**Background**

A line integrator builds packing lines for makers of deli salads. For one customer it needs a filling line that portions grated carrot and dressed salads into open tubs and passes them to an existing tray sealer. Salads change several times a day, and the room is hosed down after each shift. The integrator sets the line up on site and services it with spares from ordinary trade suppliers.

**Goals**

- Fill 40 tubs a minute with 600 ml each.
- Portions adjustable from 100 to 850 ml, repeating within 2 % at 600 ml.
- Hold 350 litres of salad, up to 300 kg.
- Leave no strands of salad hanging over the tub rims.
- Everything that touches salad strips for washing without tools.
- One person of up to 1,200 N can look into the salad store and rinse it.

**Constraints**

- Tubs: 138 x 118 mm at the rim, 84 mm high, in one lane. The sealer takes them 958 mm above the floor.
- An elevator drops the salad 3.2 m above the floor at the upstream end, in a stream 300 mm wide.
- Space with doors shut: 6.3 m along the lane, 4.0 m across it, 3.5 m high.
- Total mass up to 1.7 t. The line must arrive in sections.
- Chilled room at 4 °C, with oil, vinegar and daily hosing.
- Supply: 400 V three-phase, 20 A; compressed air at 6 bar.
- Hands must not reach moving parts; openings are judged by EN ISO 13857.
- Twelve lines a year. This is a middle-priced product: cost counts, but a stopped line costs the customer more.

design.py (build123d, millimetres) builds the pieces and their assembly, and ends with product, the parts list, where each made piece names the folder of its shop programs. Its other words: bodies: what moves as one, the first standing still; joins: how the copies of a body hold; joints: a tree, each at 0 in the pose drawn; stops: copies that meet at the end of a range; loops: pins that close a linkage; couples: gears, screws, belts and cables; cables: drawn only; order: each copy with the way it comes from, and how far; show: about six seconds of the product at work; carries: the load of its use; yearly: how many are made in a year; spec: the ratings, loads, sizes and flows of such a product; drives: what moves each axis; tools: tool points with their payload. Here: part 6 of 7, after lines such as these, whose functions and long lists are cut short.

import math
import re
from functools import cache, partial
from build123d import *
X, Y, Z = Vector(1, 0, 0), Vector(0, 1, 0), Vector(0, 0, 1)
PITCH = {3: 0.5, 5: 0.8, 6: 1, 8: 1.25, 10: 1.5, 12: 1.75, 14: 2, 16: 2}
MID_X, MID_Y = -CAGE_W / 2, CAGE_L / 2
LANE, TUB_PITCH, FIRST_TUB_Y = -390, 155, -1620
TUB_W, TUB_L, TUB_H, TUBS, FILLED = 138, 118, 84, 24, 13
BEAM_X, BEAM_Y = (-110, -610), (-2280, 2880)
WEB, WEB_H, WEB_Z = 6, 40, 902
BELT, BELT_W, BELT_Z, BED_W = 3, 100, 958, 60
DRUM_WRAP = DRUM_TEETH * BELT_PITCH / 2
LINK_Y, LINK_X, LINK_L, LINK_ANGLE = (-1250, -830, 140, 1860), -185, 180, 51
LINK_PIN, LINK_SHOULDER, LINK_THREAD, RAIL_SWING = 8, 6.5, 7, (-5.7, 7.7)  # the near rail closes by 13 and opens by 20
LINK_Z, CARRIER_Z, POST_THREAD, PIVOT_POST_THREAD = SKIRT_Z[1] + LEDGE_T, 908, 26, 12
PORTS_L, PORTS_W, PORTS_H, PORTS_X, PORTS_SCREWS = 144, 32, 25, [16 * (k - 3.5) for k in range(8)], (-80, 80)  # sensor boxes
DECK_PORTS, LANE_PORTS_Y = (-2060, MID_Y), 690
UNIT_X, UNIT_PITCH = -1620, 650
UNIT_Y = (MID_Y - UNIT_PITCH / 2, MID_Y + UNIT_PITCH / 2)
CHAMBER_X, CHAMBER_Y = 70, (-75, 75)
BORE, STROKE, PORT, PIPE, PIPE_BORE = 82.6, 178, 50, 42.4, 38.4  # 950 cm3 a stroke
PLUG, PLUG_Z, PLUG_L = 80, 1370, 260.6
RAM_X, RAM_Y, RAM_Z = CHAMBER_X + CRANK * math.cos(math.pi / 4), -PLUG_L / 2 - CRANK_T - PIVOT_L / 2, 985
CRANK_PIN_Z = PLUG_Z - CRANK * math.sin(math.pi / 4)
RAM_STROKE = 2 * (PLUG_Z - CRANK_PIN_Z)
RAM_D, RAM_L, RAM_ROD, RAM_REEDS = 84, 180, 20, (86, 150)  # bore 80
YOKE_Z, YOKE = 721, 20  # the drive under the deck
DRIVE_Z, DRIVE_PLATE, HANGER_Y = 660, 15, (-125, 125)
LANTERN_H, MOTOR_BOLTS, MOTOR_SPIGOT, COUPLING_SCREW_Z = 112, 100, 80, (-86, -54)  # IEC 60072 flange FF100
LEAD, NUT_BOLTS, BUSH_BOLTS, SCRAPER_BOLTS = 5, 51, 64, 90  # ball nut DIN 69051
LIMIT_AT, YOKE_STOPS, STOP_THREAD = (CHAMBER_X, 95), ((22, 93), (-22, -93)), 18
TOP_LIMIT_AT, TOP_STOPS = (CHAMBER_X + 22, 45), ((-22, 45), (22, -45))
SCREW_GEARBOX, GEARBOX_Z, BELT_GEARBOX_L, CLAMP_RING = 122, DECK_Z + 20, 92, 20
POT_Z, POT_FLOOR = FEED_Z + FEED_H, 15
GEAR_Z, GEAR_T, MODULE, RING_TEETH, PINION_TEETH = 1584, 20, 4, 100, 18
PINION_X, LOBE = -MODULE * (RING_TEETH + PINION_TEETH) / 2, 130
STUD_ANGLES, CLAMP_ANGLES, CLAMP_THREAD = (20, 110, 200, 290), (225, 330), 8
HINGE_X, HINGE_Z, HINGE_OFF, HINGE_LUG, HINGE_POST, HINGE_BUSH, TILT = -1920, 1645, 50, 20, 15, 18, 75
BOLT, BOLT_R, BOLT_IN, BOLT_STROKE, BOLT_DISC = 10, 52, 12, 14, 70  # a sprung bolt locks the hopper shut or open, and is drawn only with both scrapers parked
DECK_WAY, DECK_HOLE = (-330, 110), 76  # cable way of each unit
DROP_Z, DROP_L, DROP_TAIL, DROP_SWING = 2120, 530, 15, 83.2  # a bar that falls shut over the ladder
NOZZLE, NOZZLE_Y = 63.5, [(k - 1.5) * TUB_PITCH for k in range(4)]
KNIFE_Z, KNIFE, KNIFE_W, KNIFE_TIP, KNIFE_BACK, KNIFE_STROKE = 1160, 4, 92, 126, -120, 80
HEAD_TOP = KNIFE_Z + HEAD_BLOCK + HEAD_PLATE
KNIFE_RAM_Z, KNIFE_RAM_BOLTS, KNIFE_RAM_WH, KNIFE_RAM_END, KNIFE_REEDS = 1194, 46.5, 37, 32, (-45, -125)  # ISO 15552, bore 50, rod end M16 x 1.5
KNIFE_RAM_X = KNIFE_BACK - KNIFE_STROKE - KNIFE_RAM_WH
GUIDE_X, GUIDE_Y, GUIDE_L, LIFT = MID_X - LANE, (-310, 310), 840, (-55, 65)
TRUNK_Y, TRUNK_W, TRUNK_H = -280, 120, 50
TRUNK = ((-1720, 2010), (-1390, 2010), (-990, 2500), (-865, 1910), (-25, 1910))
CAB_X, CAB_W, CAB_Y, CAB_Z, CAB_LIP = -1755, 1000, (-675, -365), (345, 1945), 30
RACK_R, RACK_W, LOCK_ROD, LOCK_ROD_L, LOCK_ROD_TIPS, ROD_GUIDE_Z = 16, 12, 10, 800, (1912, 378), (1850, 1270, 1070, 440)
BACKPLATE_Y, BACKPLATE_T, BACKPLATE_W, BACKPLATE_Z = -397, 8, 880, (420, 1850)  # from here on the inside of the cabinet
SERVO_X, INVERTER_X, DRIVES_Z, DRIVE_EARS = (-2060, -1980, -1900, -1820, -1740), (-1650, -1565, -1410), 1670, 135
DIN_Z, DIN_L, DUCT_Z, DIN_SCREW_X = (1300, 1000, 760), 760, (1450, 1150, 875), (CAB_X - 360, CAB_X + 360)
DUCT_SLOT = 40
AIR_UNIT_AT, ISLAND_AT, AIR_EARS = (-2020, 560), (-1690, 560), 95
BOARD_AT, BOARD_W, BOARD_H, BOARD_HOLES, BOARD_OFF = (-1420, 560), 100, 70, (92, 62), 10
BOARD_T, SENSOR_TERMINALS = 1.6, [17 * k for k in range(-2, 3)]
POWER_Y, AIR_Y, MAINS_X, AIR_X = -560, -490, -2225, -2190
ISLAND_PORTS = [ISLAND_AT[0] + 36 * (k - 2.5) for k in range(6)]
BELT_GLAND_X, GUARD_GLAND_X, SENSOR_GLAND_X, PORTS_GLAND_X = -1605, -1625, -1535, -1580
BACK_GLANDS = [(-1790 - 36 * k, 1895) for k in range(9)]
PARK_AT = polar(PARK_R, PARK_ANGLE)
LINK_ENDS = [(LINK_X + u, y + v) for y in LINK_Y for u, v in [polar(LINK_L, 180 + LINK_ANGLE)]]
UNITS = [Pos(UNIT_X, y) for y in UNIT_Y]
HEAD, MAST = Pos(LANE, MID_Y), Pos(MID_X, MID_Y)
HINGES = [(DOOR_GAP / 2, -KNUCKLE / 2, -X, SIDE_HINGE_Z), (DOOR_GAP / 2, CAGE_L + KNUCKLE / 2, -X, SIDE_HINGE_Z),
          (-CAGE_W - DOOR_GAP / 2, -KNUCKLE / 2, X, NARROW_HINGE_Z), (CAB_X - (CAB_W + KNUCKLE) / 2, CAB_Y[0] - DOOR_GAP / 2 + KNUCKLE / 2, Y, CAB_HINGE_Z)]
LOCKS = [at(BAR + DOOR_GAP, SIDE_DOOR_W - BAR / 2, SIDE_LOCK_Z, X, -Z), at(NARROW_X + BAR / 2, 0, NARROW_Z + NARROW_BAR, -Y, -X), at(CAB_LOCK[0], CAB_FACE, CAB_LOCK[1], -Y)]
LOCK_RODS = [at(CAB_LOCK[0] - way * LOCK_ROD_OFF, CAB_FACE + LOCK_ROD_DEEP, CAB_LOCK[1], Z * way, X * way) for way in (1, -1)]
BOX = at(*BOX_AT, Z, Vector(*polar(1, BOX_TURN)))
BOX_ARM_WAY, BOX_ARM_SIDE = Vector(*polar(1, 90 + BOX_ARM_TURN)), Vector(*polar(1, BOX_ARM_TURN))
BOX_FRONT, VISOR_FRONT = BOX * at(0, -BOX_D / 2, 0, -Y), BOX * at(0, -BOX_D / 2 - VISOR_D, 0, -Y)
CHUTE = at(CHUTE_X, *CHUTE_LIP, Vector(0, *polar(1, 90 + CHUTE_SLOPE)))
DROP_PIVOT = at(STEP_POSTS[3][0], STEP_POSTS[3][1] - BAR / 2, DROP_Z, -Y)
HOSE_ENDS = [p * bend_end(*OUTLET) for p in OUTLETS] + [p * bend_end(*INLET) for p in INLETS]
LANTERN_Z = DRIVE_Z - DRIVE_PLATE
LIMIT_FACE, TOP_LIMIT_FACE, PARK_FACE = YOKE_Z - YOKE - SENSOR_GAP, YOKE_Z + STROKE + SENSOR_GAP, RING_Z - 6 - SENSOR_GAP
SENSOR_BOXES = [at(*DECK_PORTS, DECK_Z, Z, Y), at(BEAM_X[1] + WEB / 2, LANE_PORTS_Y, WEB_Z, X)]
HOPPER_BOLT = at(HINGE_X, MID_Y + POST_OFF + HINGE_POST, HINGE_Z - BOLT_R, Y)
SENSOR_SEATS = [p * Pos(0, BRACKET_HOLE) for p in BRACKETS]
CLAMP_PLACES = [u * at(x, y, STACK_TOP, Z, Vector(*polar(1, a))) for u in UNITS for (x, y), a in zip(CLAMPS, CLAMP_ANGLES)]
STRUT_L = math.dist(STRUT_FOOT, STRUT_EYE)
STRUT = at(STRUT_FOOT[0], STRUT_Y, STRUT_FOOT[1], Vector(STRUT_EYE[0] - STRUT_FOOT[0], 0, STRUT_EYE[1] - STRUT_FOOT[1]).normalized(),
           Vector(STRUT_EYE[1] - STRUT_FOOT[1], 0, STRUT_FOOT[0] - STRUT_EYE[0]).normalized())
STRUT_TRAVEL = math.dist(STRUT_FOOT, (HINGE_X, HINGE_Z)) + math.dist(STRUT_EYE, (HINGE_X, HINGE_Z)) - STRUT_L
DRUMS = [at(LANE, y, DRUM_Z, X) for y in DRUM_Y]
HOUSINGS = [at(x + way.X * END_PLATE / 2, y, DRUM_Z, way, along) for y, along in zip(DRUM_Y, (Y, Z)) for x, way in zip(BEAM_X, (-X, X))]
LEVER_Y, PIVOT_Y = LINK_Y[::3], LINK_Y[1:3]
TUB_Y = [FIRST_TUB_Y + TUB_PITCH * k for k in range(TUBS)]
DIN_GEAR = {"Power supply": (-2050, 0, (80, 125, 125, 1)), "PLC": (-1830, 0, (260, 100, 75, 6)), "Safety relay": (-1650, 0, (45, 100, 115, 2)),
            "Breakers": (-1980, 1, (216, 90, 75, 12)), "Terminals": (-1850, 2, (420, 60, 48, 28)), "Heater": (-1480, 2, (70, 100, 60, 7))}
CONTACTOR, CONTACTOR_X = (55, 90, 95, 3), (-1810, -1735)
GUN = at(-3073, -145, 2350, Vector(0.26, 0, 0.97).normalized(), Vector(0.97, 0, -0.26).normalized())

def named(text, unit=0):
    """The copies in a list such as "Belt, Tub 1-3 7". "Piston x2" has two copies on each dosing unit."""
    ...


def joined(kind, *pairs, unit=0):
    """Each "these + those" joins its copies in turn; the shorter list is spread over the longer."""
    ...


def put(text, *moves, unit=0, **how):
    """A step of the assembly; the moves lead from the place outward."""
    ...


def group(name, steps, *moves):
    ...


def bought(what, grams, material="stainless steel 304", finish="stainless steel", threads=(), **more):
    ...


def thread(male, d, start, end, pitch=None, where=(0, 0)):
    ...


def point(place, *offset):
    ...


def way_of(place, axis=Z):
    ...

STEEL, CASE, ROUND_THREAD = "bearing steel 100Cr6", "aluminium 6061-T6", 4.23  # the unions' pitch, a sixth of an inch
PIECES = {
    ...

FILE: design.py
    "Stop ring": bought("emergency stop ring 60", 3, "PVC", "yellow plastic"),
    "Button nut": bought("ring nut M22 x 1", 4, "PA6-GF30", "black plastic", [thread(False, 22, 0, 5, 1)]),
    "Gland": bought("cable gland M20 x 1.5, IP68", 40, threads=[thread(True, 20, 0, -10, 1.5)]),
    "Gland nut": bought("lock nut M20 x 1.5", 9, threads=[thread(False, 20, 0, 5, 1.5)]),
    "Screen": bought("touch panel 10 inch, 24 V 12 W, with spring clips", 1400, "PC-ABS", "black plastic"),
    "Signal tower": bought("signal tower 40 mm, three tiers, 24 V 3 W", 220, "PC", "dark grey plastic", [thread(True, 22, 0, -14, 1)]),
    "Door switch": bought("inductive safety switch, two channels, 24 V", 120, "PBT-GF30", "black plastic"),
    "Proximity switch": bought("inductive proximity switch M12, range 4 mm on all metals, 24 V", 30, threads=[thread(True, 12, 0, -60, 1)]),
    "Guard sensor": bought("inductive safety sensor M12, range 4 mm, two channels, 24 V", 35, threads=[thread(True, 12, 0, -60, 1)]),
    "Photocell": bought("photocell M12 for clear objects, 24 V", 30, threads=[thread(True, 12, 0, -60, 1)]),
    "Sensor box": bought("sensor box, eight M8 sockets, 24 V, IP69K", 190, "PBT-GF30", "black plastic"),
    "Cord switch": bought("pull-cord stop switch, two break contacts, 24 V", 450, threads=[thread(True, 6, 0, -WEB)]),
    "Cord eye": bought("cord guide M6", 50, threads=[thread(True, 6, 0, -WEB)]),
    "Safety mat": bought("safety mat cut to the platform, two channels, 24 V, IP67", 1700, "TPU", "black rubber"),
    "Servo drive": bought("servo drive 400 V 6 A, 18 A peak, with safe torque off and brake output", 2400, "PC-ABS V0", "dark grey plastic"),
    "Inverter": bought("inverter 400 V 0.75 kW with safe torque off", 1400, "PC-ABS V0", "dark grey plastic"),
    "Power supply": bought("DIN power supply 400 V to 24 V 20 A", 1300, CASE, "aluminium"),
    "PLC": bought("PLC with motion bus, 32 inputs and 24 outputs, 24 V", 900, "PC-ABS V0", "grey plastic"),
    "Safety relay": bought("two-channel safety relay, 24 V", 300, "PA6-GF30 V0", "yellow plastic"),
    "Breakers": bought("circuit breakers, 12 poles, 400 V 6 to 20 A", 1400, "PA6-GF30 V0", "white plastic"),
    "Terminals": bought("terminal strip, 28 ways with earth blocks, 32 A", 700, "PA6 V0", "grey plastic"),
    "Heater": bought("cabinet heater 230 V 50 W with thermostat and thermal fuse", 350, CASE, "aluminium"),
    "Contactor": bought("contactor 400 V 25 A, coil 24 V", 520, "PA6-GF30 V0", "grey plastic"),
    "Air unit": bought("air service unit G1/4 with shut-off, filter-regulator, pressure switch and 24 V dump valve, 6 bar", 1200, CASE, "aluminium"),
    "Valve island": bought("valve island, three 5/2 valves, 24 V", 900, CASE, "aluminium"),
    "DIN rail": bought("rail EN 60715 35 x 7.5 x 760", 260, "galvanised steel DX51D", "zinc steel"),
    "Duct": bought("slotted wiring duct 60 x 60 x 760", 330, "PVC", "grey plastic"),
    "Board spacer": bought("hexagon spacer M3 x 10", 2, "brass C360", "brass", [thread(True, 3, 0, -5), thread(False, 3, BOARD_OFF, BOARD_OFF - 7)]),

    "Tub": bought("clear tub 900 ml", 16, "PET", "clear", prop=True),
    "Portion": bought("portion of grated carrot", 300, "PP", "#e8681c plastic", prop=True),
    "Tub stack": bought("stack of 15 tubs", 240, "PET", "white plastic", prop=True),
    "Tall tub stack": bought("stack of 26 tubs", 416, "PET", "white plastic", prop=True),
}

# ---------------------------------------------------------------- what moves
SIDES, TUB_NUMBERS = ("near", "far"), range(1, TUBS + 1)
DOORS = {  # left and right stile, bottom rail, bar, top rail, meshes, tabs
    "near door": ("Door stile 1", "Side lock stile", "Side door rail 1", "Side door bar 1", "Side door rail 2", "Side mesh 1 2", "Mesh tab 1-8"),
    "far door": ("Door stile 2", "Door stile 3", "Side door rail 3", "Side door bar 2", "Side door rail 4", "Side mesh 3 4", "Mesh tab 9-16"),
    "narrow door": ("Narrow lock stile", "Door stile 4", "Narrow door rail 1", "Narrow door bar 1", "Narrow door rail 2", "Low mesh 1, High mesh 1", "Mesh tab 17-20 25-28"),
    "back guard": ("Door stile 5", "Door stile 6", "Narrow door rail 3", "Narrow door bar 2", "Narrow door rail 4", "Low mesh 2, High mesh 2", "Mesh tab 21-24 29-32"),
}
UNIT_BODIES = {
    "screw": """Screw shaft, Shaft key, Screw gearmotor output, Screw bearing ring, Thrust collar, Thrust pin, Shaft collar, Collar screw,
        Screw hub, Hub seal, Screw sleeve, Screw core, Screw flight, Screw cap, Hand screw""",
    "scraper": "Scraper ring, Scraper arm, Joint screw x2 23 24, Scraper blade, Blade screw x4, Park flag",
    "pinion": "Scraper motor shaft, Scraper pinion, Pinion washer, Pinion screw",
    "valve": "Valve plug, Valve crank, Crank pin x2, Crank screw x2, Plug washer, Star knob x5 1 2, Pivot screw x2 2",
    "ram": "Valve ram", "ram rod": "Valve ram rod",
    "pistons": "Yoke, Piston x2, Piston seal x4, Piston stud x2, Piston stem x2, Piston rod x2, Yoke screw x2, Yoke stop x4 3 4, Stop screw x4 3 4, Ball nut, Ball nut screw x4",
    "spindle": "Ball spindle, Thrust inner ring x2, Spindle nut, Coupling, Coupling screw x2, Piston motor shaft",
}
BODIES = {
    "frame": named("Deck"),
    **{f"{side} {body}": named(text, k) for k, side in enumerate(SIDES) for body, text in UNIT_BODIES.items()},
    "head": named("""Head plate, Lift rod, Guide rod 1 2, Rod screw 1-3, Inlet bend 1-4, Hose end 5-8, Nozzle block 1-4, Nozzle seal 1-4, Knife seal 1-4, Knife bed, Spout 1-4, Head bolt 1-16,
        Knife ram plate, Knife ram, Knife ram screw 1-4"""),
    "knife": named("Knife, Knife lug, Knife lug screw 1 2, Knife ram rod"),
    "drive drum": named("Drive shaft, Drum 1, Drum pin 1, Flange bearing insert 1 2, Collar screw 3 4, Belt gearmotor output, Hub screw"),
    "idle drum": named("Idle shaft, Drum 2, Drum pin 2, Flange bearing insert 3 4, Collar screw 5 6"),
    "near rail": named("Near ledge, Guide bead, Mesh tab 34 35, Link screw 1-4"),
    **{f"link {k}": named(f"Rail link {k}") for k in (1, 2, 3, 4)}, **{f"lever {k}": named(f"Clamp lever {k}") for k in (1, 2)},
    "wash gun": named("Wash gun"), "drop bar": named("Drop bar"), "hopper bolt": named("Hopper bolt plunger"),
    **{f"tub {k}": named(f"Tub {k}, Portion {k}" if k <= FILLED else f"Tub {k}") for k in TUB_NUMBERS},
    "hopper": named("Hopper flange, Hopper near front, Hopper near back, Hopper far front, Hopper far back, Hopper rim, Hopper lug, Strut lug, Hinge screw 1 2, Pivot screw 6"),
    "strut": named("Gas strut"), "strut rod": named("Gas strut rod"),
    **{f"clamp {k}": named(f"Clamp head {k}") for k in (1, 2, 3, 4)},
    "near door": named(", ".join(DOORS["near door"]) + ", Door lap 1, Door flag 1, Hinge socket 1 2, Door lock 1"),
    "far door": named(", ".join(DOORS["far door"]) + ", Door flag 2, Hinge socket 3 4"),
    "narrow door": named(", ".join(DOORS["narrow door"]) + ", Door lap 2, Hinge socket 5 6, Door lock 2"),
    "cabinet door": named("""Cabinet door, Gasket stile 1 2, Gasket rail 1 2, Door gasket, Vent plate 1, Hinge socket 7 8,
        Cabinet lock, Power lamp, Isolator, Button nut 7 8 10, Door earth stud, Toothed washer 2, Earth nut 2, Rod guide 1-4"""),
    "near lock": named("Door lock spindle 1, Lock cam 1, Cam screw 1"),
    "narrow lock": named("Door lock spindle 2, Lock cam 2, Cam screw 2"),
    "cabinet lock": named("Cabinet lock handle, Cabinet cam, Lock pinion, Cam screw 3"),
    "upper rod": named("Lock rod 1"), "lower rod": named("Lock rod 2"),
}


def joint(name, kind, where, axis, span=None, on="frame", **more):
    return {"name": name, "type": kind, "on": on, "moves": name, "at": list(where), "axis": list(axis), **({"range": list(span)} if span else {}), **more}


def unit_joints(k):
    side, place = SIDES[k], lambda *p: point(UNITS[k], *p)
    return [joint(f"{side} screw", "hinge", place(0, 0, POT_Z), Z),
            joint(f"{side} scraper", "hinge", place(0, 0, GEAR_Z), Z),
            joint(f"{side} pinion", "hinge", place(PINION_X, 0, GEAR_Z), Z),
            joint(f"{side} valve", "hinge", place(CHAMBER_X, 0, PLUG_Z), -Y, (0, 90)),
            joint(f"{side} ram", "hinge", place(RAM_X, RAM_Y, RAM_Z), -Y),
            joint(f"{side} ram rod", "slide", place(RAM_X, RAM_Y, CRANK_PIN_Z), Z, (0, RAM_STROKE), f"{side} ram"),
            joint(f"{side} pistons", "slide", place(CHAMBER_X, 0, YOKE_Z), Z, (0, STROKE)),
            joint(f"{side} spindle", "hinge", place(CHAMBER_X, 0, DRIVE_Z), Z)]


STEP = 4 * TUB_PITCH
ARRIVE = TUB_Y[FILLED] - MID_Y - NOZZLE_Y[0]  # what the next four tubs lack to stand under the spouts
DRUM_TURN, ROD_THROW = 180 / DRUM_WRAP, math.radians(RACK_R)  # degrees for a millimetre of belt; millimetres of lock rod for a degree

JOINTS = [
    *unit_joints(0), *unit_joints(1),
    joint("head", "slide", point(MAST, 0, 0, HEAD_TOP), Z, LIFT),
    joint("knife", "slide", point(HEAD, KNIFE_BACK, 0, KNIFE_RAM_Z), -X, (0, KNIFE_STROKE), "head"),
    joint("drive drum", "hinge", point(DRUMS[0]), X), joint("idle drum", "hinge", point(DRUMS[1]), X),
    *[joint(f"tub {k}", "slide", (LANE, y, BELT_Z), -Y, (0, ARRIVE + STEP), loose=True, after={f"tub {ahead}": ARRIVE + STEP for ahead in range(1, k)}) for k, y in zip(TUB_NUMBERS, TUB_Y)],
    *[joint(f"clamp {k + 1}", "hinge", point(p), Z, (0, 90), holds_by=named(f"Clamp base {k + 1}, Clamp head {k + 1}")) for k, p in enumerate(CLAMP_PLACES)],
    joint("hopper", "hinge", (HINGE_X, MID_Y, HINGE_Z), -Y, (0, TILT), after={"hopper bolt": BOLT_STROKE, **{f"clamp {k}": 90 for k in (1, 2, 3, 4)}}, holds_by=named("Gas strut, Gas strut rod")),
    joint("hopper bolt", "slide", point(HOPPER_BOLT), Y, (0, BOLT_STROKE)),
    *[joint(f"lever {k}", "screw", (LINK_X, y, LINK_Z), Z, (0, 180), pitch=PITCH[8]) for k, y in enumerate(LEVER_Y, 1)],
    joint("link 1", "hinge", (LINK_X, LINK_Y[0], LINK_Z), Z, RAIL_SWING, after={"lever 1": 180, "lever 2": 180}, holds_by=named("Clamp lever 1, Rail link 1")),
    joint("near rail", "hinge", (*LINK_ENDS[0], LINK_Z), Z, on="link 1"),
    *[joint(f"link {k}", "hinge", (LINK_X, y, LINK_Z), Z) for k, y in enumerate(LINK_Y[1:], 2)],
    joint("drop bar", "hinge", point(DROP_PIVOT), -Y, (0, DROP_SWING), holds_by="hand"),
    joint("wash gun", "hinge", point(GUN), Y, slack=True),
    joint("strut", "hinge", point(STRUT), Y),
    joint("strut rod", "slide", point(STRUT, 0, 0, STRUT_L), way_of(STRUT), (0, STRUT_TRAVEL), "strut"),  # its gas pushes it out
    *[joint(f"{name} lock", "hinge", point(p), axis, (0, 90), f"{name} door", holds_by=named(pair))
      for name, p, axis, pair in zip(("near", "narrow", "cabinet"), LOCKS, (-X, Y, -Y), ("Door lock 1, Door lock spindle 1", "Door lock 2, Door lock spindle 2", "Cabinet lock, Cabinet lock handle"))],
    *[joint(f"{name} rod", "slide", point(p), way_of(p, -Z), (0, 90 * ROD_THROW), "cabinet door") for name, p in zip(("upper", "lower"), LOCK_RODS)],
    *[joint(f"{name} door", "hinge", (x, y, zs[0]), axis, (0, swing), after=after, holds_by="hand") for (x, y, _, zs), (name, axis, swing, after) in zip(HINGES, (
        ("near", -Z, 118, {"near lock": 90}), ("far", Z, 180, {"near lock": 90, "near door": 90}), ("narrow", Z, 131.5, {"narrow lock": 90}), ("cabinet", -Z, 180, {"cabinet lock": 90})))],
]
STOPS = [{"joint": name, "at": value, "between": named(pair)} for name, value, pair in (
    ("hopper", 0, "Hopper flange, Stack cover"), ("hopper", TILT, "Hopper lug, Stop pin 2"), ("narrow lock", 0, "Lock cam 2, Mesh tab 33"),
    ("drop bar", 0, "Drop bar, Bar catch"), ("drop bar", DROP_SWING, "Drop bar, Step side rail"))]
LOOPS = [*[{"between": [f"{side} ram rod", f"{side} valve"], "at": point(u, RAM_X, RAM_Y, CRANK_PIN_Z), "axis": list(Y)} for side, u in zip(SIDES, UNITS)],
         {"between": ["strut rod", "hopper"], "at": point(STRUT, 0, 0, STRUT_L), "axis": list(Y)},
         *[{"between": ["near rail", f"link {k}"], "at": [x, y, LINK_Z], "axis": list(Z)} for k, (x, y) in enumerate(LINK_ENDS[1:], 2)]]
COUPLES = [
    *[{"follows": f"{side} pinion", "drive": f"{side} scraper", "ratio": -RING_TEETH / PINION_TEETH, "between": named("Scraper pinion, Scraper ring", k)} for k, side in enumerate(SIDES)],
    *[{"follows": f"{side} spindle", "drive": f"{side} pistons", "ratio": -360 / LEAD, "between": named("Ball spindle, Ball nut", k), "unit": True} for k, side in enumerate(SIDES)],
    {"follows": "idle drum", "drive": "drive drum", "between": named("Drum 2 1"), "belt": "Belt-1"},
    *[{"follows": f"{name} rod", "drive": "cabinet lock", "ratio": ROD_THROW, "between": named(f"Lock rod {k}, Lock pinion"), "unit": True} for k, name in enumerate(("upper", "lower"), 1)],
]


def drive(name, by, rated, peak, speed, unit=0, **more):
    return {"joint": name, "by": named(by, unit), "rated": rated, "peak": peak, "speed": speed, **more}


DRIVES = [
    *[d for k, side in enumerate(SIDES) for d in (
        drive(f"{side} screw", "Screw gearmotor, Screw gearmotor output", 120, 190, 900, k),  # the servo drive limits the peak to what the key bears
        drive(f"{side} scraper", "Scraper motor, Scraper motor shaft", 330, 500, 72, k),
        drive(f"{side} valve", "Valve ram, Valve ram rod", 90, 96, 450, k),
        drive(f"{side} pistons", "Piston motor, Piston motor shaft", 5400, 6000, 250, k, brake=True))],  # and this one to what the ball screw bears
    drive("head", "Lift actuator, Lift rod", 1500, 3000, 250, brake=True),
    drive("knife", "Knife ram, Knife ram rod", 990, 1170, 750),
    drive("hopper bolt", "Hopper bolt, Hopper bolt plunger", 30, 60, 200),
    drive("drive drum", "Belt gearmotor, Belt gearmotor output", 30, 55, 560),
]


# ---------------------------------------------------------------- joins; the welds are TIG, but for the earth stud
def door_welds(left, right, bottom, bar, top, meshes, lugs):
    return joined("weld", f"{bottom}, {bar}, {top} + {left}", f"{bottom}, {bar}, {top} + {right}", f"{lugs} + {meshes}",
                  f"{lugs} + {bar}, {bottom}, {left}, {right}, {top}, {bar}, {left}, {right}")


def unit_joins(k):
    return [
        *joined("weld", "Column cap x4 + Stand column x4", "Column cap x4 + Back cheek, Front cheek", "Stand stay x2 + Front cheek", "Shelf + Back cheek, Front cheek",
                "Outlet bend x2 + Front cheek", "Screw barrel + Pot floor, Stack bed", "Pot skirt + Pot floor, Stack bed",
                "Barrel rib x4 + Screw barrel", "Stack band + Stack bed", "Screw core + Screw hub, Screw flight, Screw cap", "Screw sleeve + Screw hub, Screw cap", unit=k),
        *joined("press", "Thrust outer ring x2 + Lantern", "Thrust inner ring x2 + Ball spindle", "Screw bearing, Bearing seal + Bearing cartridge",
                "Lip seal x2 + Feed block", "Screw bearing ring, Thrust pin + Screw shaft", "Thrust pin + Thrust collar", "Crank pin x2 + Valve plug",
                "Crank pin x2 + Valve crank", unit=k),
        *joined("clamp", "Coupling + Ball spindle, Piston motor shaft", unit=k)]


JOINS = [
    *joined("weld", "Post cap 1-6 + Cage post 1-4, Cabinet bearer 1 2", "Foot plate 1-8 + Cage post 1-4, Base post 1-4", "Cross rail 1-4 + Cage post 1 3", "Cross rail 1-4 + Cage post 2 4",
            "Sill + Cage post 1 2", "Side rail 1 2 + Cage post 2", "Side rail 1 2 + Cage post 4", "Side rail 3 4 + Cross rail 2", "Side rail 3 4 + Cross rail 4",
            "Door head rail + Cage post 1 3", "Door sill + Cage post 1 3, Sill keeper", "Sill plate + Door sill, Cage post 1 3",
            "Top sheet + Cross rail 2 4, Side rail 2-4, Door head rail", "Window lug 1-3 6-11 14-16 + Cage post 2 1 3 4", "Window lug 4 5 12 13 + Cross rail 1-4", "Window mesh 1 2 + Window frame 1 2",
            "Kick plate 1 2 + Base tie 1 2", "Sensor bracket 1 2 + Stack band 2, Kick plate", "Cable rail + Door head rail", "Door stile 6 + Cage post 4",
            "Hinge socket 9-16 + Cage post 1 3 2, Cabinet shell", "Hinge socket 1-8 + Door stile 1 3 4, Cabinet door",
            "Door lap 1 2 + Side lock stile, Narrow door rail 1", "Door flag 1 2 + Side door rail 2 4", "Door lock 1 2 + Side lock stile, Narrow lock stile"),
    *[join for door in DOORS.values() for join in door_welds(*door)],
    *joined("weld", "Roof plate + Side rail 3 4, Mast post 1 2, Mast column, Mast stay", "Mast bar 1 2 + Mast post 1 2", "Mast column + Mast bar 1 2, Mast shelf",
            "Mast cap + Mast post 1 2, Mast column", "Mast stay + Mast shelf", "Tower rod + Cross rail 2, Tower shelf", "Trunk arm 1-3 + Cross rail 2 2, Cage post 1",
            "Cage run 1 2 + Trunk arm 1", "Cage run 1 2 + Trunk arm 2", "Cage run 1 2 + Trunk arm 3", "Cabinet arm 1 2 + Cabinet roof", "Cabinet run 1 2 + Cabinet arm 1",
            "Cabinet run 1 2 + Cabinet arm 2", *[f"{rung} + {run} {k}" for k in (1, 2) for rung, run in (
                ("Narrow rung 1 2", "Cabinet run"), ("Wide rung 1-3", "Cabinet riser"), ("Narrow rung 3 4", "Cage riser"), ("Wide rung 4-7", "Cage run"))],
            "Box arm + Cross rail 1, Box post", "Box post + Bar cap 1, Box plate", "Box plate + Box tray", "Box shell + Box floor, Box roof, Visor, Box lip 1 2",
            "Visor + Box roof", "Box lip 1 2 + Box floor, Box roof"),
    *joined("weld", "Base long rail 1-4 + Base post 4 1 4 1", "Base long rail 1-4 + Base post 3 2 3 2", "Base end rail 1-4 + Base post 1 2 1 2", "Base end rail 1-4 + Base post 4 3 4 3",
            "Base tie 1 2 + Cage post 2 4", "Cabinet bearer 1 2 + Base post 4 1", "Joint pad 1-11 + Base long rail 2 2 1, Base end rail 2 4 2 4, Cross bar 2 2 7 7",
            "Joint flange 1-11 + Base tie 1 2, Step tie, Chute bearer 1-4, Conveyor leg 1-4", "Mesh tab 33 + Door keeper", "Rod guide 1-4 + Cabinet door",
            "Door lap 3, Rod keeper 1 2 + Cabinet shell, Cabinet roof, Cabinet floor", "Toe board 1-3 + Step deck", "Pivot lug 4, Bar catch + Step post 4 3",
            "Deck + Base long rail 3 4, Base end rail 3 4, Door keeper, Rinse bracket, Stand column 1-8, Stand stay 1-4, Pivot lug 1-3, Hinge post 1 2",
            "Rinse pipe 1 2 + Rinse bracket", "Rinse pipe 1 2 + Rinse union 1 2", "Cabinet shell + Cabinet floor, Cabinet roof, Backplate stud 1-4",
            "Cabinet door + Gasket stile 1 2, Gasket rail 1 2", "Vent plate 1 2 + Cabinet door, Cabinet shell",
            "Door earth stud + Gasket stile",
            "Step post 1-4 + Step foot plate 1-4", "Step post 1-4 + Bar cap 2-5", "Step post 1-4 + Step deck", "Step rung 1-5 + Step post 3", "Step rung 1-5 + Step post 4",
            "Step beam 1-4 + Step post 1", "Step beam 1-4 + Step post 2 4", "Step skew beam 1 2 + Step post 2", "Step skew beam 1 2 + Step post 3",
            "Step deck + Step rung 5, Step beam 1 3, Step skew beam",
            "Step side rail + Step post 1 4", "Step tie + Step post 3", "Handrail + Bar cap 2-4, Handrail cap 1 2", "Chute post 1 2 1 2 + Bar cap 6-9", "Chute + Chute rib 1 2, Chute post 1 2",
            "Chute bearer 1-4 + Chute post 1 2"),
    *unit_joins(0), *unit_joins(1),
    *joined("weld", *[f"{ring} + Hopper near front, Hopper near back, Hopper far front, Hopper far back" for ring in ("Hopper flange", "Hopper rim")],
            "Hopper near front, Hopper far back + Hopper near back", "Hopper near front, Hopper far back + Hopper far front"),
    *joined("weld", "Hopper lug, Strut lug + Hopper flange", "Inlet bend 1-4 + Head plate", "Knife bed + Spout 1-4, Knife ram plate"),
    *joined("weld", "Beam tube 1 2 + Near web, Far web", "Beam bead 1 2 + Near web, Far web", "Cross bar 1-7 + Near web", "Cross bar 1-7 + Far web", "Cross bar 1-7 + Slider bed",
            "Skirt 1-14 + Cross bar 1-7 1-7", "Skirt 1-14 + Return rail 1 2", "Skirt 8-14, Sensor bracket 3-6 + Far ledge", "Hook strap 1-6 + Return rail 1",
            "Near ledge + Guide bead, Mesh tab 34 35", "Drive end plate 1 2 + Near web, Far web",
            "Idle end plate 1 2 + Near web, Far web", "Jack lug 1 2 + Idle end plate 1 2",
            "Conveyor leg 1-4 + Leg nut 1-4", "Conveyor leg 1-4 + Leg bracket 1-4", "Hood loop 1-8 + Beam tube 1 2 1 2 1 2 1 2",
            "Hood loop 1-4 + Hood loop 5-8", "Hood loop 1-8 + Lane hood 1 2 1 2",
            "Link carrier 1-4, Bead cap 5 6 + Near web", "Bead cap 5 6 + Hand rod", "Link post 1 2, Pivot post 1 2 + Link carrier 1 4 2 3",
            "Beam cap 1-4 + Beam tube 1 2", "Bead cap 1-4 + Beam bead 1 2",
            "Bed cap 1 2 + Slider bed", "Nip guard 1-4 + Return rail 2 1 2 1"),
    *joined("press", "Hinge bush 1 2 + Hinge post 1 2", "Drum pin 1 2 + Drive shaft, Idle shaft", "Drum pin 1 2 + Drum 1 2", "Box nut 1-8 + Box shell, Box floor",
            "Shutter nut 1 2 + Upper plate", "Hinge pin 1-8 + Hinge socket 9-16", "Stop pin 1 2 + Hinge post 1 2"),
    *joined("crimp", "Rivet nut 1-20 + Cage post 1-4", "Rivet nut 21 + Sill", "Rivet nut 22-37 + Base post 1-4", "Rivet nut 38-41 + Door head rail",
            "Rivet nut 42-47 + Cabinet bearer 1 2"),
    *joined("clamp", "Belt gearmotor output + Drive shaft"),
    *joined("snap", "Screen + Box shell",
            "Power supply, PLC, Safety relay + DIN rail 1", "Breakers, Contactor 1 2 + DIN rail 2", "Terminals, Heater + DIN rail 3"),
    *joined("glue", "Door gasket + Gasket stile 1 2, Gasket rail 1 2", "Lid gasket + Box lid", "Cable clamp 1-3 + Cabinet shell", "Safety mat + Step deck"),
    *joined("rests", f"Portion 1-{FILLED} + Tub 1-{FILLED}", "Tub stack 1-4, Tall tub stack + Lane hood 2"),
]


# ---------------------------------------------------------------- order of assembly
def door_steps(door, out):
    left, right, bottom, bar, top, meshes, lugs = DOORS[door]
    return [put(f"{left}, {right}"), put(f"{bottom}, {bar}, {top}", 50 * out), put(lugs, 30 * out), put(meshes, -30 * out)]


def feet_steps(name, copies):
    return group(f"{name} feet", [put(f"Foot {copies}"), put(f"Foot nut {copies}", 80 * Z)], -70 * Z)


def tub_steps(tubs, *moves):
    return group(f"tubs {tubs}", [put(f"Tub {tubs}"), put(f"Portion {tubs}", 90 * Z)], 20 * Z, *moves)


def stand_steps(k):
    step = partial(put, unit=k)
    return [step("Stand column x4, Stand stay x2, Pivot lug", 30 * Z), step("Column cap x4", 30 * Z),
            *group(f"{SIDES[k]} stand", [step("Shelf"), step("Back cheek", -30 * X), step("Front cheek", 30 * X), step("Outlet bend x2", 30 * X)], 80 * Z)]


def unit_steps(k):
    step, part = partial(put, unit=k), lambda name, *rest: group(f"{SIDES[k]} {name}", *rest)
    return [
        step("Deck grommet", 20 * Z), step("Hanger x2", -30 * Z), step("Hanger screw x4 1 2", 40 * Z), step("Linear bearing x2", 30 * Z), step("Bush screw x4", 100 * Z),
        step("Proximity switch x3 3", 70 * Z), step("Switch nut x3 3", -60 * Z),
        *part("gearbox", [step("Bearing cartridge"), step("Screw gearmotor, Screw gearmotor output", -10 * Z),
                          step("Gearmotor screw x4 1 4", 30 * Z, 60 * X), step("Gearmotor screw x4 2 3", 30 * Z, -60 * X)], -16 * Z, -250 * X),
        step("Cartridge screw x4 1 4", -30 * Z, 150 * X), step("Cartridge screw x4 2 3", -30 * Z, -150 * X),
        *part("shaft", [step("Screw shaft"), step("Thrust collar", -300 * Z), step("Thrust pin", -45 * X), step("Shaft key", -15 * X), step("Screw bearing, Screw bearing ring", 510 * Z)], 340 * Z),
        step("Circlip", 490 * Z), step("Shaft collar", 490 * Z), step("Collar screw", -30 * Y), step("Bearing seal", 480 * Z),
        *part("cylinders", [step("Dosing cylinder x2"), step("Cylinder seal x2", 15 * Z)], -28 * Z, 200 * X), step("Cylinder fork", 100 * X), step("Star knob x5 5", -40 * Z),
        *part("plungers", [step("Piston x2"), step("Piston seal x4 1 3", -20 * Z), step("Piston seal x4 2 4", 20 * Z), step("Piston stud x2", -40 * Z), step("Piston stem x2", -30 * Z),
                           step("Piston rod x2", 30 * X)], 610 * Z),
        *part("yoke and nut", [step("Ball spindle, Ball nut"), step("Yoke", 240 * Z), step("Yoke stop x4 3 4", 20 * Z), step("Ball nut screw x4, Stop screw x4 3 4", -35 * Z)], -260 * Z),
        step("Yoke screw x2", -45 * Z),
        *part("lantern", [step("Lantern"), step("Thrust outer ring x2 2, Thrust inner ring x2 2", 35 * Z), step("Thrust outer ring x2 1, Thrust inner ring x2 1", 20 * Z),
                          step("Drive plate", 20 * Z), step("Lantern screw x4, Yoke stop x4 1 2", 30 * Z), step("Stop screw x4 1 2", -35 * Z),
                          step("Proximity switch x3 1", -50 * Z), step("Switch nut x3 1", 40 * Z)], -100 * Z),
        step("Hanger screw x4 3 4", -35 * Z), step("Spindle nut", -90 * Z), step("Coupling", -70 * Z), step("Piston motor, Piston motor shaft", -40 * Z),
        step("Motor screw x4 1 4", -25 * Z), step("Motor screw x4 2 3", -25 * Z), step("Coupling screw x2", -70 * Y),
        *part("valves", [step("Valve plug"), step("Plug spacer", 160 * Y), step("Plug seal x4 2", -115 * Y), step("Plug seal x4 3", 115 * Y),
                         step("Valve block x2 1", -120 * Y), step("Valve block x2 2", 120 * Y), step("Plug seal x4 1", -20 * Y), step("Plug seal x4 4", 20 * Y),
                         step("Valve crank", -20 * Y), step("Crank pin x2", -40 * Y), step("Plug washer", 20 * Y), step("Crank screw x2", -40 * Y), step("Star knob x5 1 2", 35 * Y),
                         step("Port seal x7 1 4", 10 * Z), step("Port seal x7 2 5", 10 * X)], 200 * Z),
        step("Valve ram, Valve ram rod", -8 * Y, -80 * X, -95 * Y), step("Pivot screw x2", -180 * Y),
        *part("feed", [step("Feed block"), step("Lip seal x2 2", 20 * Z), step("Lip seal x2 1", 15 * Z), step("Port seal x7 3 6 7", 10 * Z)], 370 * Z),
        step("Block screw x8 1-6", 35 * X), step("Block screw x8 7 8", -35 * X),
        *part("pot", [step("Pot floor"), step("Screw barrel", 20 * Z), step("Barrel rib x4", 100 * Z), step("Pot skirt", 100 * Z), step("Stack bed", 50 * Z), step("Stack band", 20 * Z),
                      *[put("Sensor bracket 1", -20 * Y)] * k, step("Stack stud x4", 60 * Z), step("Stud screw x4", -30 * Z)], 290 * Z),
        step("Pot washer x4", -240 * Z), step("Pot bolt x4", -240 * Z), step("Crank guard", -110 * Z, -17 * X, -150 * Y, 200 * X), put(f"Shutter screw {3 + 2 * k} {4 + 2 * k}", -20 * Z),
        step("Tie bar x2", 260 * X), step("Tie cap x2", 20 * X), step("Tie screw x4", 30 * X), step("Star knob x5 3 4", -40 * X),
        *part("auger", [step("Screw core"), step("Screw flight", 230 * Z), step("Screw hub", -20 * Z), step("Screw sleeve", 220 * Z), step("Screw cap", 20 * Z), step("Hub seal", -20 * Z)], 270 * Z),
        step("Hand screw", 30 * Z),
        step("Scraper motor, Scraper motor shaft", -50 * Z, -150 * X), step("Scraper motor screw x4", 60 * Z), step("Scraper pinion", 50 * Z), step("Pinion washer", 25 * Z), step("Pinion screw", 30 * Z),
        *part("bush", [step("Ring bush"), step("Barrel seal", -20 * Z), step("Bush seal", 20 * Z)], 240 * Z), step("Ring washer", 240 * Z),
        *part("park switch", [step("Proximity switch x3 2"), step("Switch nut x3 2", 30 * Z)], -20 * Z, -60 * X),
        *part("ring", [step("Scraper ring"), step("Scraper arm", 20 * Z), step("Joint screw x2 23 24", 25 * Z), step("Scraper blade", -20 * X), step("Blade screw x4", 25 * X), step("Park flag", -15 * Z)], 240 * Z),
        *part("thrust", [step("Thrust ring"), step("Face seal", -10 * Z), step("Ring seal", 10 * Z)], 340 * Z),
        step("Stack cover", 320 * Z), step("Cover screw x4", 50 * Z), step("Hopper seal", 310 * Z)]


BOX_OUT, BOX_LEFT = way_of(BOX_FRONT), way_of(BOX, -X)
ORDER = [
    put("Base post 1-4"), put("Base long rail 1-4", 70 * X), put("Base end rail 1-4", 70 * Y), put("Deck", 20 * Z), put("Cabinet bearer 1 2", 70 * Z), put("Post cap 5 6", -30 * Y),
    put("Foot plate 5-8", -20 * Z), put("Joint pad 1 2", 20 * X), put("Joint pad 3", -20 * X), put("Joint pad 4-7", 20 * Y),
    put("Door keeper, Rinse bracket, Pivot lug 3, Hinge post 1 2", 30 * Z), put("Mesh tab 33", 20 * Y), put("Rinse pipe 1 2", 210 * X), put("Rinse union 1", 30 * X), put("Rinse union 2", 30 * X),
    *stand_steps(0), *stand_steps(1), *feet_steps("base", "5-8"),
    put("Rivet nut 24 25 34 35", -30 * Y), put("Rivet nut 26 27 32 33", 30 * Y), put("Rivet nut 22 23 28 29", 30 * X), put("Rivet nut 30 31 36 37", -30 * X), put("Rivet nut 42-47", 30 * Z),
    *unit_steps(0), *unit_steps(1), put("Hinge bush 1, Stop pin 2", 35 * Y), put("Hinge bush 2, Stop pin 1", -35 * Y),
    put("Guard sensor 1", -40 * Z), put("Sensor nut 1", 35 * Z), put("Sensor nut 2", -40 * Z), put("Sensor box 1", 20 * Z), put("Gear screw 21 22", 35 * Z),
    *group("hopper and strut", [put("Hopper flange"), put("Hopper near front", 50 * X), put("Hopper near back", -50 * X), put("Hopper far front", 50 * Y),
                                put("Hopper far back", -50 * X), put("Hopper rim", 20 * Z), put("Hopper lug, Strut lug", -20 * Z),
                                put("Gas strut, Gas strut rod", 20 * Y), put("Pivot screw 6", 55 * Y)], 320 * Z),
    put("Hinge screw 1", -40 * Y), put("Hinge screw 2", 40 * Y), put("Pivot screw 5", 55 * Y), put("Hopper bolt, Hopper bolt plunger", 40 * Y),
    *[put(f"Clamp base {k + 1}, Clamp head {k + 1}", (CLAMP_THREAD + 0.5) * Z, 150 * way) for k, way in enumerate((-X, X, -X, X))],

    *group("cage", [
        put("Cage post 1-4"), put("Foot plate 1-4", -20 * Z), put("Post cap 1-4", 20 * Z), put("Cross rail 1-4, Sill", -70 * Y), put("Side rail 1-4, Door head rail, Door sill", 70 * Z),
        put("Sill keeper", 20 * Z), put("Sill plate", 30 * X), put("Base tie 1 2", -30 * X), put("Joint flange 1 2", -20 * X), put("Window lug 1-8, Kick plate 1, Hinge socket 9 10 13 14, Trunk arm 1-3", -30 * Y),
        put("Window lug 9-16, Kick plate 2, Hinge socket 11 12, Sensor bracket 2", 30 * Y), put("Box arm", -30 * Y), put("Box post", -30 * BOX_ARM_WAY), put("Bar cap 1", -20 * Z),
        put("Box plate", 30 * Z), put("Top sheet", 30 * Z), put("Box tray, Roof plate, Cable rail, Tower rod, Cage run 1 2", 30 * Z), put("Wide rung 4-7", 60 * Z), put("Tower shelf", 380 * Z),
        put("Mast post 1 2, Mast column, Mast stay", 20 * Z), put("Mast bar 1 2", 40 * X), put("Mast shelf", -30 * Y), put("Mast cap", 20 * Z),
        *group("back guard", door_steps("back guard", -Y), 50 * Y), *feet_steps("cage", "1-4"),
        put("Rivet nut 1-10 21", -30 * Y), put("Rivet nut 11-20", 30 * Y), put("Rivet nut 38-41", 30 * Z)], 100 * X),
    put("Joint screw 1-4", 30 * X), put("Guard sensor 2", -40 * Z), put("Sensor nut 3", 35 * Z), put("Sensor nut 4", -40 * Z),
    *group("cabinet", [put("Cabinet shell"), put("Backplate stud 1-4", -30 * Y), put("Cabinet floor", -40 * Z), put("Cabinet roof", 40 * Z), put("Door lap 3", 20 * Y, -80 * X, -80 * Y),
                       put("Rod keeper 1", 20 * Y, -60 * Z, -80 * Y), put("Rod keeper 2", 20 * Y, 60 * Z, -80 * Y),
                       put("Cabinet arm 1 2", 20 * Z), put("Cabinet run 1 2", 30 * Z), put("Narrow rung 1 2", 60 * Z),
                       put("Hinge socket 15 16, Vent plate 2", -30 * X)], 5 * Z, -300 * Y),
    put("Panel screw 17-22", 60 * Z, -300 * Y),
    *group("cage riser", [put("Cage riser 1 2"), put("Narrow rung 3 4", -60 * X)], 60 * Z), *group("cabinet riser", [put("Cabinet riser 1 2"), put("Wide rung 1-3", 60 * X)], 100 * Z),
    put("Trunk screw 1 3 5", -20 * Y), put("Trunk screw 2 4 6", 20 * Y), put("Trunk nut 1 3 5", 15 * Y), put("Trunk nut 2 4 6", -15 * Y),
    *group("platform", [put("Step post 1-4"), put("Step deck", 1100 * Z), put("Toe board 1-3", 20 * Z), put("Safety mat", 20 * Z), put("Step foot plate 1-4", -20 * Z), put("Step rung 1-5", 40 * Y), put("Step beam 1 2, Pivot lug 4, Bar catch", -40 * Y),
                        put("Step beam 3 4, Step side rail", -40 * X), put("Step skew beam 1 2, Step tie", 50 * X), put("Joint flange 3", 20 * X), put("Bar cap 2-5", 20 * Z),
                        put("Handrail", 20 * Z), put("Handrail cap 1 2", 50 * Z), *feet_steps("platform", "9-12")], -50 * X),
    put("Joint screw 5 6", -30 * X), put("Drop bar", 50 * Z), put("Pivot screw 7", -50 * Y),
    *group("infeed", [put("Chute post 1 2"), put("Bar cap 6 7", 20 * Z), put("Bar cap 8 9", -20 * Z), put("Chute bearer 1-4", -30 * Y), put("Joint flange 4-7", -20 * Y),
                      *group("trough", [put("Chute"), put("Chute rib 1 2", -250 * way_of(CHUTE))], 200 * Z)], 100 * Y),
    put("Joint screw 7-14", 30 * Y),

    put("Lift actuator, Lift rod", -560 * Z), put("Lift screw 1 2", -25 * Z), put("Linear bearing 5 6", -30 * Z), put("Bush screw 9-12", -100 * Z), put("Guide rod 1 2", -250 * Z),
    *group("conveyor", [
        put("Cross bar 1-7"), put("Slider bed", 20 * Z), put("Skirt 1-14", 140 * Z), put("Return rail 1 2, Joint pad 8-11", -20 * Z), put("Hook strap 1-6", -20 * Z),
        put("Nip guard 1-4", 20 * Z), put("Near web", 20 * X), put("Far web", -20 * X),
        put("Far ledge, Beam tube 1 2", 20 * Z), put("Beam bead 1 2", -20 * Z), put("Beam cap 1 3, Bead cap 1 3, Bed cap 1", -20 * Y), put("Beam cap 2 4, Bead cap 2 4, Bed cap 2", 20 * Y),
        put("Bead cap 5 6", 20 * X), put("Hand rod", 20 * X), put("Link carrier 1-4", -20 * X),
        put("Drive end plate 1 2", -20 * Y), put("Idle end plate 1 2", 20 * Y), put("Jack lug 1", -20 * X), put("Jack lug 2", 20 * X),
        put("Sensor bracket 3-6, Link post 1 2, Pivot post 1 2, Hood loop 1-4", 20 * Z), put("Hood loop 5-8", 20 * Z),
        *group("rail", [put("Near ledge"), put("Guide bead", 20 * X), put("Mesh tab 34 35", -10 * Z)], 30 * Z), put("Lane hood 1 2", 110 * Z)], -3200 * Y),
    *group("near gate", [put("Upper plate 1"), put("Shutter nut 1 2", 15 * Y)], -600 * Y), put("Upper plate 2", 20 * Y),
    *group("legs", [put("Conveyor leg 1-4"), put("Joint flange 8-11", 20 * Z), put("Leg nut 1-4", -20 * Z), put("Leg bracket 1 3", 20 * X), put("Leg bracket 2 4", -20 * X),
                    *feet_steps("leg", "13-16")], -100 * Y),
    put("Joint screw 15-22", -25 * Z), put("Trunk screw 7 8 11 12", 15 * X), put("Trunk screw 9 10 13 14", -15 * X), put("Trunk nut 7 8 11 12", -15 * X), put("Trunk nut 9 10 13 14", 15 * X),
    *[put(f"Flange bearing {k + 1}, Flange bearing insert {k + 1}", 30 * way_of(p)) for k, p in enumerate(HOUSINGS)],
    put("Bearing washer 1 2", -15 * X), put("Bearing washer 3 4", 15 * X), put("Bearing screw 1 2", -50 * X), put("Bearing screw 3 4", 50 * X),
    put("Bearing washer 5 6 11 12", -15 * X), put("Bearing washer 7-10", 15 * X), put("Take-up bolt 1 2", -50 * X), put("Take-up bolt 3 4", 50 * X),
    put("Take-up nut 3 4", -25 * X), put("Take-up nut 1 2", 25 * X), *group("jacks", [put("Jack screw 1 2"), put("Jack nut 1 2", 70 * Y)], -70 * Y),
    put("Hood knob 1 2", 22 * X, -200 * Z), put("Web screw 8-12", 31 * X, -90 * Z), put("Knob nut 1 2", -50 * X, -200 * Z), put("Sensor box 2", 30 * X), put("Gear screw 23 24", 35 * X),
    put("Drum 1", -140 * Y), put("Drum 2", 140 * Y), put("Drive shaft, Idle shaft", 630 * X), put("Drum pin 1", -50 * Y), put("Drum pin 2", 50 * Y), put("Collar screw 3-6", 15 * Z),
    put("Belt", in_place="wound"),  # drawn round both drums and spliced there
    put("Belt gearmotor, Belt gearmotor output", -120 * X), put("Gearmotor screw 9 10", 30 * X), put("Hub screw", 40 * Z), put("Joint band, Cord switch, Cord eye 1-3", 25 * X),
    put("Blue block 1-3", 10.5 * X, -120 * Z), put("Web screw 1-7", -45 * X, 60 * Z), put("Hook screw 31-36", 25 * X), put("Hook 1 3 5", -20 * Y), put("Hook 2 4 6", 20 * Y),
    put("Hook screw 1-4 9-12 17-20 25 27 29", -25 * Y), put("Hook screw 5-8 13-16 21-24 26 28 30", 25 * Y),
    put("Rail link 1 2 4", 20 * Z), put("Rail link 3", 20 * Z, 120 * Y), put("Clamp lever 1 2, Link screw 1 2 4 5", 25 * Z), put("Link screw 3", 25 * Z, -60 * Y), put("Link screw 6", 25 * Z, 200 * X),
    put("Photocell 1-4", -30 * X), put("Sensor nut 5 7 9 11", -50 * X), put("Sensor nut 6 8 10 12", 25 * X),

    *group("head top", [put("Head plate"), put("Inlet bend 1-4", 20 * Z), put("Hose end 5-8", -20 * X)], -110 * Z), put("Rod screw 1-3", -35 * Z),
    *group("cut-off", [put("Knife bed"), put("Spout 1-4", -20 * Z), put("Knife ram plate", 20 * Z), *group("comb", [put("Knife"), put("Knife lug", 20 * Z), put("Knife lug screw 1 2", -20 * Z)], 60 * Z),
                       put("Knife ram, Knife ram rod", -160 * X), put("Knife ram screw 1-4", 30 * X),
                       *group("blocks", [put("Nozzle block 1-4"), put("Knife seal 1-4", -15 * Z), put("Nozzle seal 1-4", 10 * Z)], 60 * Z)], -70 * Z),
    put("Head bolt 1-16", 65 * Z), *[put(f"Hose end {k + 1}", 20 * way_of(p)) for k, p in enumerate(HOSE_ENDS[:4])],

    put("Gland 1-16, Earth stud", -25 * Z), put("Toothed washer, Eye washer 1 2", 25 * Z), put("Gland nut 1-16, Earth nut", 40 * Z), put("Eye plug 1 2", 25 * Z), put("Eye nut 1 2", -40 * Z),
    put("Gland 17-25", 15 * Y), put("Gland nut 17-25", -15 * Y), put("Cabinet button", 45 * X), put("Button nut 9", -45 * X),
    put("Cable clamp 1-3", 35 * X, -90 * Y),
    *group("gear", [put("Backplate"), put("Servo drive 1-5, Inverter 1-3, DIN rail 1-3, Duct 1-3, Air unit, Valve island, Board spacer 1-4, Small toothed washer", -20 * Y),
                    put("Gear screw 1-20, Rail screw 1-13, Sensor board", -20 * Y),
                    put("Power supply, PLC, Safety relay, Breakers, Terminals, Heater, Contactor 1 2, Board screw 1-4", -20 * Y)], -320 * Y),
    put("Backplate screw 1-4", -20 * Y), put("Grommet", -20 * Y), put("Grommet 2-7", 20 * Z), put("Signal tower, Door switch 1 2", 20 * Z), put("Button nut 11", -15 * Z), put("Switch screw 1-4", 45 * Z),
    *group("near window", [put("Window frame 1"), put("Window mesh 1", 20 * Y)], -20 * Y), *group("far window", [put("Window frame 2"), put("Window mesh 2", -20 * Y)], 20 * Y),
    put("Lower plate 1", -20 * Y), put("Lower plate 2", 20 * Y), put("Base end panel 1", -20 * Y), put("Base end panel 2", 20 * Y), put("Base side panel 1", 20 * X), put("Base side panel 2", -20 * X),
    put("Shutter", -20 * Y), put("Window screw 1-8, Plate screw 1-10 21, Shutter screw 1 2", -25 * Y), put("Window screw 9-16, Plate screw 11-20", 25 * Y),
    put("Panel screw 3 4 13 14", -25 * Y), put("Panel screw 5 6 11 12", 25 * Y), put("Panel screw 1 2 7 8", 25 * X), put("Panel screw 9 10 15 16", -25 * X),
    *group("operator box", [
        put("Box shell"), put("Box nut 1-4", 20 * BOX_OUT), put("Box floor", -20 * Z), put("Box nut 5-8", 20 * Z),
        put("Box roof", 20 * Z), put("Box lip 1 2", -20 * BOX_OUT), put("Visor", 20 * BOX_OUT), put("Stop ring", 10 * BOX_OUT), put("Screen", 180 * BOX_OUT),
        put("Selector, Reset button, Start button, Fault button, Stop button", 45 * BOX_OUT), put("Button nut 1-5", -45 * BOX_OUT, 20 * Z, -220 * BOX_OUT), put("Side button", 45 * BOX_LEFT),
        put("Button nut 6", -45 * BOX_LEFT, -250 * BOX_OUT), put("Gland 26 27", -15 * Z), put("Gland nut 26 27", 45 * Z, -150 * BOX_OUT), put("Pane", -230 * Z), put("Pane screw 1-4", 15 * BOX_OUT),
        put("Pane nut 1-4", -15 * BOX_OUT), *group("lid", [put("Box lid"), put("Lid gasket", 10 * BOX_OUT), put("Lid washer 1-4", 10 * BOX_OUT)], -15 * BOX_OUT),
        put("Box screw 1-4", -15 * BOX_OUT)], 30 * Z), put("Box screw 5-8", -50 * Z),
    *tub_steps("12", 60 * Y, 15 * Z, 500 * X), put("Tub 18", 20 * Z, -60 * Y, 500 * X), *tub_steps("13", 500 * X), put("Tub 14-17", 20 * Z, 500 * X),
    *group("far leaf", [*door_steps("far door", X), put("Hinge socket 3 4", 20 * Y), put("Door flag 2", 20 * Z)], 60 * X),
    *group("near leaf", [*door_steps("near door", X), put("Hinge socket 1 2", -20 * Y), put("Door flag 1", 20 * Z), put("Door lap 1, Door lock 1, Door lock spindle 1", 65 * X)], 70 * X),
    *group("narrow leaf", [*door_steps("narrow door", -Y), put("Hinge socket 5 6, Door lap 2", -20 * Y), put("Door lock 2, Door lock spindle 2", -65 * Y)], -6 * X, -80 * Y),
    *group("cabinet leaf", [
        put("Cabinet door"), put("Gasket stile 1 2", 30 * Y), put("Gasket rail 1 2", 30 * Y), put("Door earth stud", 20 * X),
        put("Hinge socket 7 8", -20 * X), put("Vent plate 1", -20 * Y), put("Cabinet lock, Cabinet lock handle", -55 * Y), put("Button nut 10", 55 * Y),
        put("Cabinet cam", 25 * Y), *group("rods", [put("Lock pinion, Lock rod 1 2"), put("Rod guide 2", 660 * Z), put("Rod guide 1", 80 * Z),
                                                    put("Rod guide 3", -710 * Z), put("Rod guide 4", -80 * Z)], 30 * Y), put("Cam screw 3", 20 * Y),
        put("Power lamp, Isolator", -45 * Y), put("Button nut 7 8, Door gasket", 45 * Y),
        put("Toothed washer 2", 20 * X), put("Earth nut 2", 20 * X)], -23 * X, -80 * Y),
    put("Hinge pin 1 5 7", -62 * Z, -40 * Y), put("Hinge pin 3", -62 * Z, 40 * Y), put("Hinge pin 2 4 6 8", 62 * Z),
    *[put(name, -45 * X, -820 * Z, 150 * X) for name in ("Lock cam 1", "Cam screw 1")], put("Lock cam 2", 30 * Y), put("Cam screw 2", 20 * Y),
    *tub_steps("1", 60 * Y), *tub_steps("2-7"), *tub_steps("8-11", 500 * X), put(f"Tub 19-{TUBS}", 2.5 * Y, 20 * Z, 20 * Y),
    put("Tub stack 1-4, Tall tub stack", 90 * Z), put("Wash gun", -50 * Y),
]


# ---------------------------------------------------------------- cables and hoses
def cable(d, finish, *corners):
    """Straight runs with round bends. A body's name among the corners says who carries those that follow."""
    body, marks = "frame", []
    for corner in corners:
        if isinstance(corner, str):
            body = corner
        else:
            marks.append((body, Vector(*corner)))
    ways = [(b - a).normalized() for (_, a), (_, b) in zip(marks, marks[1:])]
    through = [(*marks[0], ways[0])]
    for (body, corner), come, go in zip(marks[1:], ways, ways[1:]):
        lead = 4 * d * math.tan(math.radians(come.get_angle(go)) / 2)
        through += [(body, corner - come * lead, come), (body, corner + go * lead, go)]
    return {"d": d, "finish": finish, "through": [[body, list(p), list(way)] for body, p, way in (*through, (*marks[-1], ways[-1]))]}


ORANGE, GREY, BLACK, BLUE, VIOLET, YELLOW, EARTH = "#e07818 plastic", "grey plastic", "black plastic", "#2a62c8 plastic", "#7a3fa0 plastic", "yellow plastic", "green plastic"
LOW_RUN, RISEN, DRIVE_FOOT = 275, 480, DRIVES_Z - 120  # heights in the base and the cabinet
FRONT_RUN, BOARD_Y, OVER_ROOF, RISER_X = -630, BACKPLATE_Y - 17, 1965, CAB_X + DIN_L / 2 + 10
GEAR = DIN_GEAR | {f"Contactor {k + 1}": (x, 1, CONTACTOR) for k, x in enumerate(CONTACTOR_X)}


def unit_cables(k):
    y, (wx, wy) = UNIT_Y[k], (UNIT_X + DECK_WAY[0], UNIT_Y[k] + DECK_WAY[1])
    drop = lambda x, to: ((x, POWER_Y, DRIVE_FOOT), (x, POWER_Y, LOW_RUN), (x, to, LOW_RUN))
    ram_x, ram_y, motor_z = UNIT_X + RAM_X - RAM_D / 2, y + RAM_Y, LANTERN_Z - LANTERN_H - 200
    lines = [
        cable(12, ORANGE, *drop(SERVO_X[k], wy + 6), (wx - 26, wy + 6, RISEN), (wx - 26, wy + 6, GEARBOX_Z + 60), (wx - 26, y + 65, GEARBOX_Z + 60)),
        cable(12, ORANGE, *drop(SERVO_X[2 + k], y), (UNIT_X - 60, y, motor_z), (UNIT_X + 10, y, motor_z)),
        cable(10, GREY, *drop(INVERTER_X[k], wy + 24), (wx, wy + 24, RISEN), (wx, wy + 24, 1080), (UNIT_X + PINION_X, wy + 24, 1210), (UNIT_X + PINION_X, wy + 24, 1300), (UNIT_X + PINION_X, y + 70, 1300))]
    for port, dx, dy, z in ((ISLAND_PORTS[2 * k], -4, -24, RAM_Z + 45), (ISLAND_PORTS[2 * k + 1], 10, -10, RAM_Z + RAM_L - 15)):
        lines.append(cable(8, BLACK, (port, BACKPLATE_Y - 70, ISLAND_AT[1] - 25), (port, AIR_Y - 16, ISLAND_AT[1] - 25), (port, AIR_Y, 400), (port, AIR_Y, LOW_RUN), (port, wy + dy, LOW_RUN), (wx + dx, wy + dy, RISEN),
                           (wx + dx, wy + dy, 1130), (wx + dx, ram_y, 1130), (ram_x - 150, ram_y, z), f"{SIDES[k]} ram", (ram_x, ram_y, z)))
    for n, end in enumerate((((UNIT_X + LIMIT_AT[0], y + LIMIT_AT[1], 400), (UNIT_X + LIMIT_AT[0], y + LIMIT_AT[1], LIMIT_FACE - 60)),
                             ((wx + 24, wy + 8, RISEN + 60), (wx + 24, wy + 8, 1050), (UNIT_X + PARK_AT[0], y + PARK_AT[1], 1200), (UNIT_X + PARK_AT[0], y + PARK_AT[1], PARK_FACE - 60)))):
        x, back, terminal = SENSOR_GLAND_X + 4.4 * k - 2.2, AIR_Y + 4.4 * n - 2.2, BOARD_AT[0] + SENSOR_TERMINALS[2 * k + n]
        lines.append(cable(4, BLACK, (terminal, BOARD_Y, BOARD_AT[1] - 30), (terminal, BOARD_Y, 490), (x, back, 410), (x, back, LOW_RUN + 5 * n), (x, end[0][1], LOW_RUN + 5 * n), *end))
    sockets, (u, v), reed_y = ((0, 1, 2), (7, 6, 5))[k], (UNIT_X + TOP_LIMIT_AT[0], y + TOP_LIMIT_AT[1]), ram_y - RAM_D / 2 - 3
    lines.append(to_socket(0, sockets[0], 1020, (u, v, TOP_LIMIT_FACE + 60), (u, v, 1020), (u + 43, v, 1020), (u + 43, y + 165, 1020), (DECK_PORTS[0], y + 165, 1020)))
    for socket, z in zip(sockets[1:], (RAM_Z + z for z in RAM_REEDS)):
        lines.append(to_socket(0, socket, z, f"{SIDES[k]} ram", (UNIT_X + RAM_X - 10, reed_y, z), "frame", (UNIT_X + 20, reed_y, z), (UNIT_X - 40, y - 185, z), (DECK_PORTS[0], y - 185, z)))
    return lines

def to_socket(box, n, over, *way):
    """A lead to the n-th socket of the sensor box on the deck (0) or in the lane (1); it turns into it at z or x = over."""
    x, y, z = point(SENSOR_BOXES[box], PORTS_X[n], 0, PORTS_H + 8)
    return cable(4, BLACK, *way, (over, y, z) if box else (x, y, over), (x, y, z))


def photocell_lead(k):
    (x, y, z), over = point(SENSOR_SEATS[k + 2], 0, 0, 46), BEAM_X[1] + 58
    return to_socket(1, (0, 1, 2, 7)[k], over, (x, y, z), (over, y, z), (over, y, z - 41))


def knife_lead(k):
    x, y, over = LANE + KNIFE_RAM_X + KNIFE_REEDS[k], LANE_PORTS_Y + PORTS_X[4 + k], BEAM_X[1] + 75
    return to_socket(1, 4 + k, over, "head", (x, MID_Y + 38, KNIFE_RAM_Z), (x, y, KNIFE_RAM_Z), "frame", (x, y + 150, 1080), (x, y, 1000), (over, y, 1000))


def guard_lead(k, *way):
    """From the safety relay, through the cabinet's floor, to the hopper's (0) or the narrow door's (1) sensor."""
    (u, y, v), x = face_of("Safety relay", 20 * k - 10, 15 - 40 * k), GUARD_GLAND_X + 4.4 * k - 2.2
    foot = SENSOR_SEATS[k] * Pos(0, 0, -32)
    return cable(4, BLACK, (u, y, v), (u, y - 32, v), (x, y - 32, 500), (x, AIR_Y, 410), (x, AIR_Y, LOW_RUN + 14), (x, way[0][1], LOW_RUN + 14), *way, point(foot, 0, 0, -250), point(foot))


def overhead(k, d, finish, start, leave, *end):
    """From the cabinet's back, over the arch and out of the trunking at x = leave."""
    x, z = BACK_GLANDS[k]
    y = TRUNK_Y + 16 + 11 * k
    return cable(d, finish, *start(x, z), (x, y, z), (x, y, TRUNK[0][1]), *[(u, y, v) for u, v in TRUNK[1:4]], (leave - 110, y, TRUNK[4][1]), (leave, y, OVER_ROOF), *end)


def face_of(name, dx, dz=0):
    """A socket on the front of a unit on the rails."""
    x, row, (_, _, depth, _) = DIN_GEAR[name]
    return x + dx, BACKPLATE_Y - depth, DIN_Z[row] + dz


def from_unit(*socket):
    u, y, v = face_of(*socket)
    return lambda x, z: ((u, y, v), (u, FRONT_RUN, v), (x, FRONT_RUN, DUCT_Z[0]), (x, FRONT_RUN, z))


def deck_trunk():
    """From the PLC through the cabinet's floor and the near unit's cable way to the sensor box on the deck."""
    (u, y, v), x, low = face_of("PLC", 65), PORTS_GLAND_X, LOW_RUN - 14
    wx, wy, end = UNIT_X + DECK_WAY[0] - 18, UNIT_Y[0] + DECK_WAY[1] - 14, SENSOR_BOXES[0] * Pos(-PORTS_L / 2, 0, 12)
    return cable(7, BLACK, (u, y, v), (u, y - 60, v), (x, y - 60, 500), (x, AIR_Y, 410), (x, AIR_Y, low), (x, wy, low), (wx, wy, RISEN), (wx, wy, 1000),
                 (DECK_PORTS[0] - 30, wy + 10, 1000), point(end, -55, 0, 0), point(end))


def from_island(port):
    return lambda x, z: ((port, BACKPLATE_Y - 70, ISLAND_AT[1] - 25), (port, FRONT_RUN, ISLAND_AT[1] - 25), (x, FRONT_RUN, 1400), (x, FRONT_RUN, z))


def to_knife(x):
    return (x, 260, OVER_ROOF), (x, 260, 1500), "head", (x, MID_Y, 1500), (x, MID_Y, KNIFE_RAM_Z + 32)


def port(x, z, duct):
    """A unit's terminals at height z, in line with the nearest slot of a duct."""
    return CAB_X + DUCT_SLOT * ((x - CAB_X) // DUCT_SLOT + 0.5), z, duct
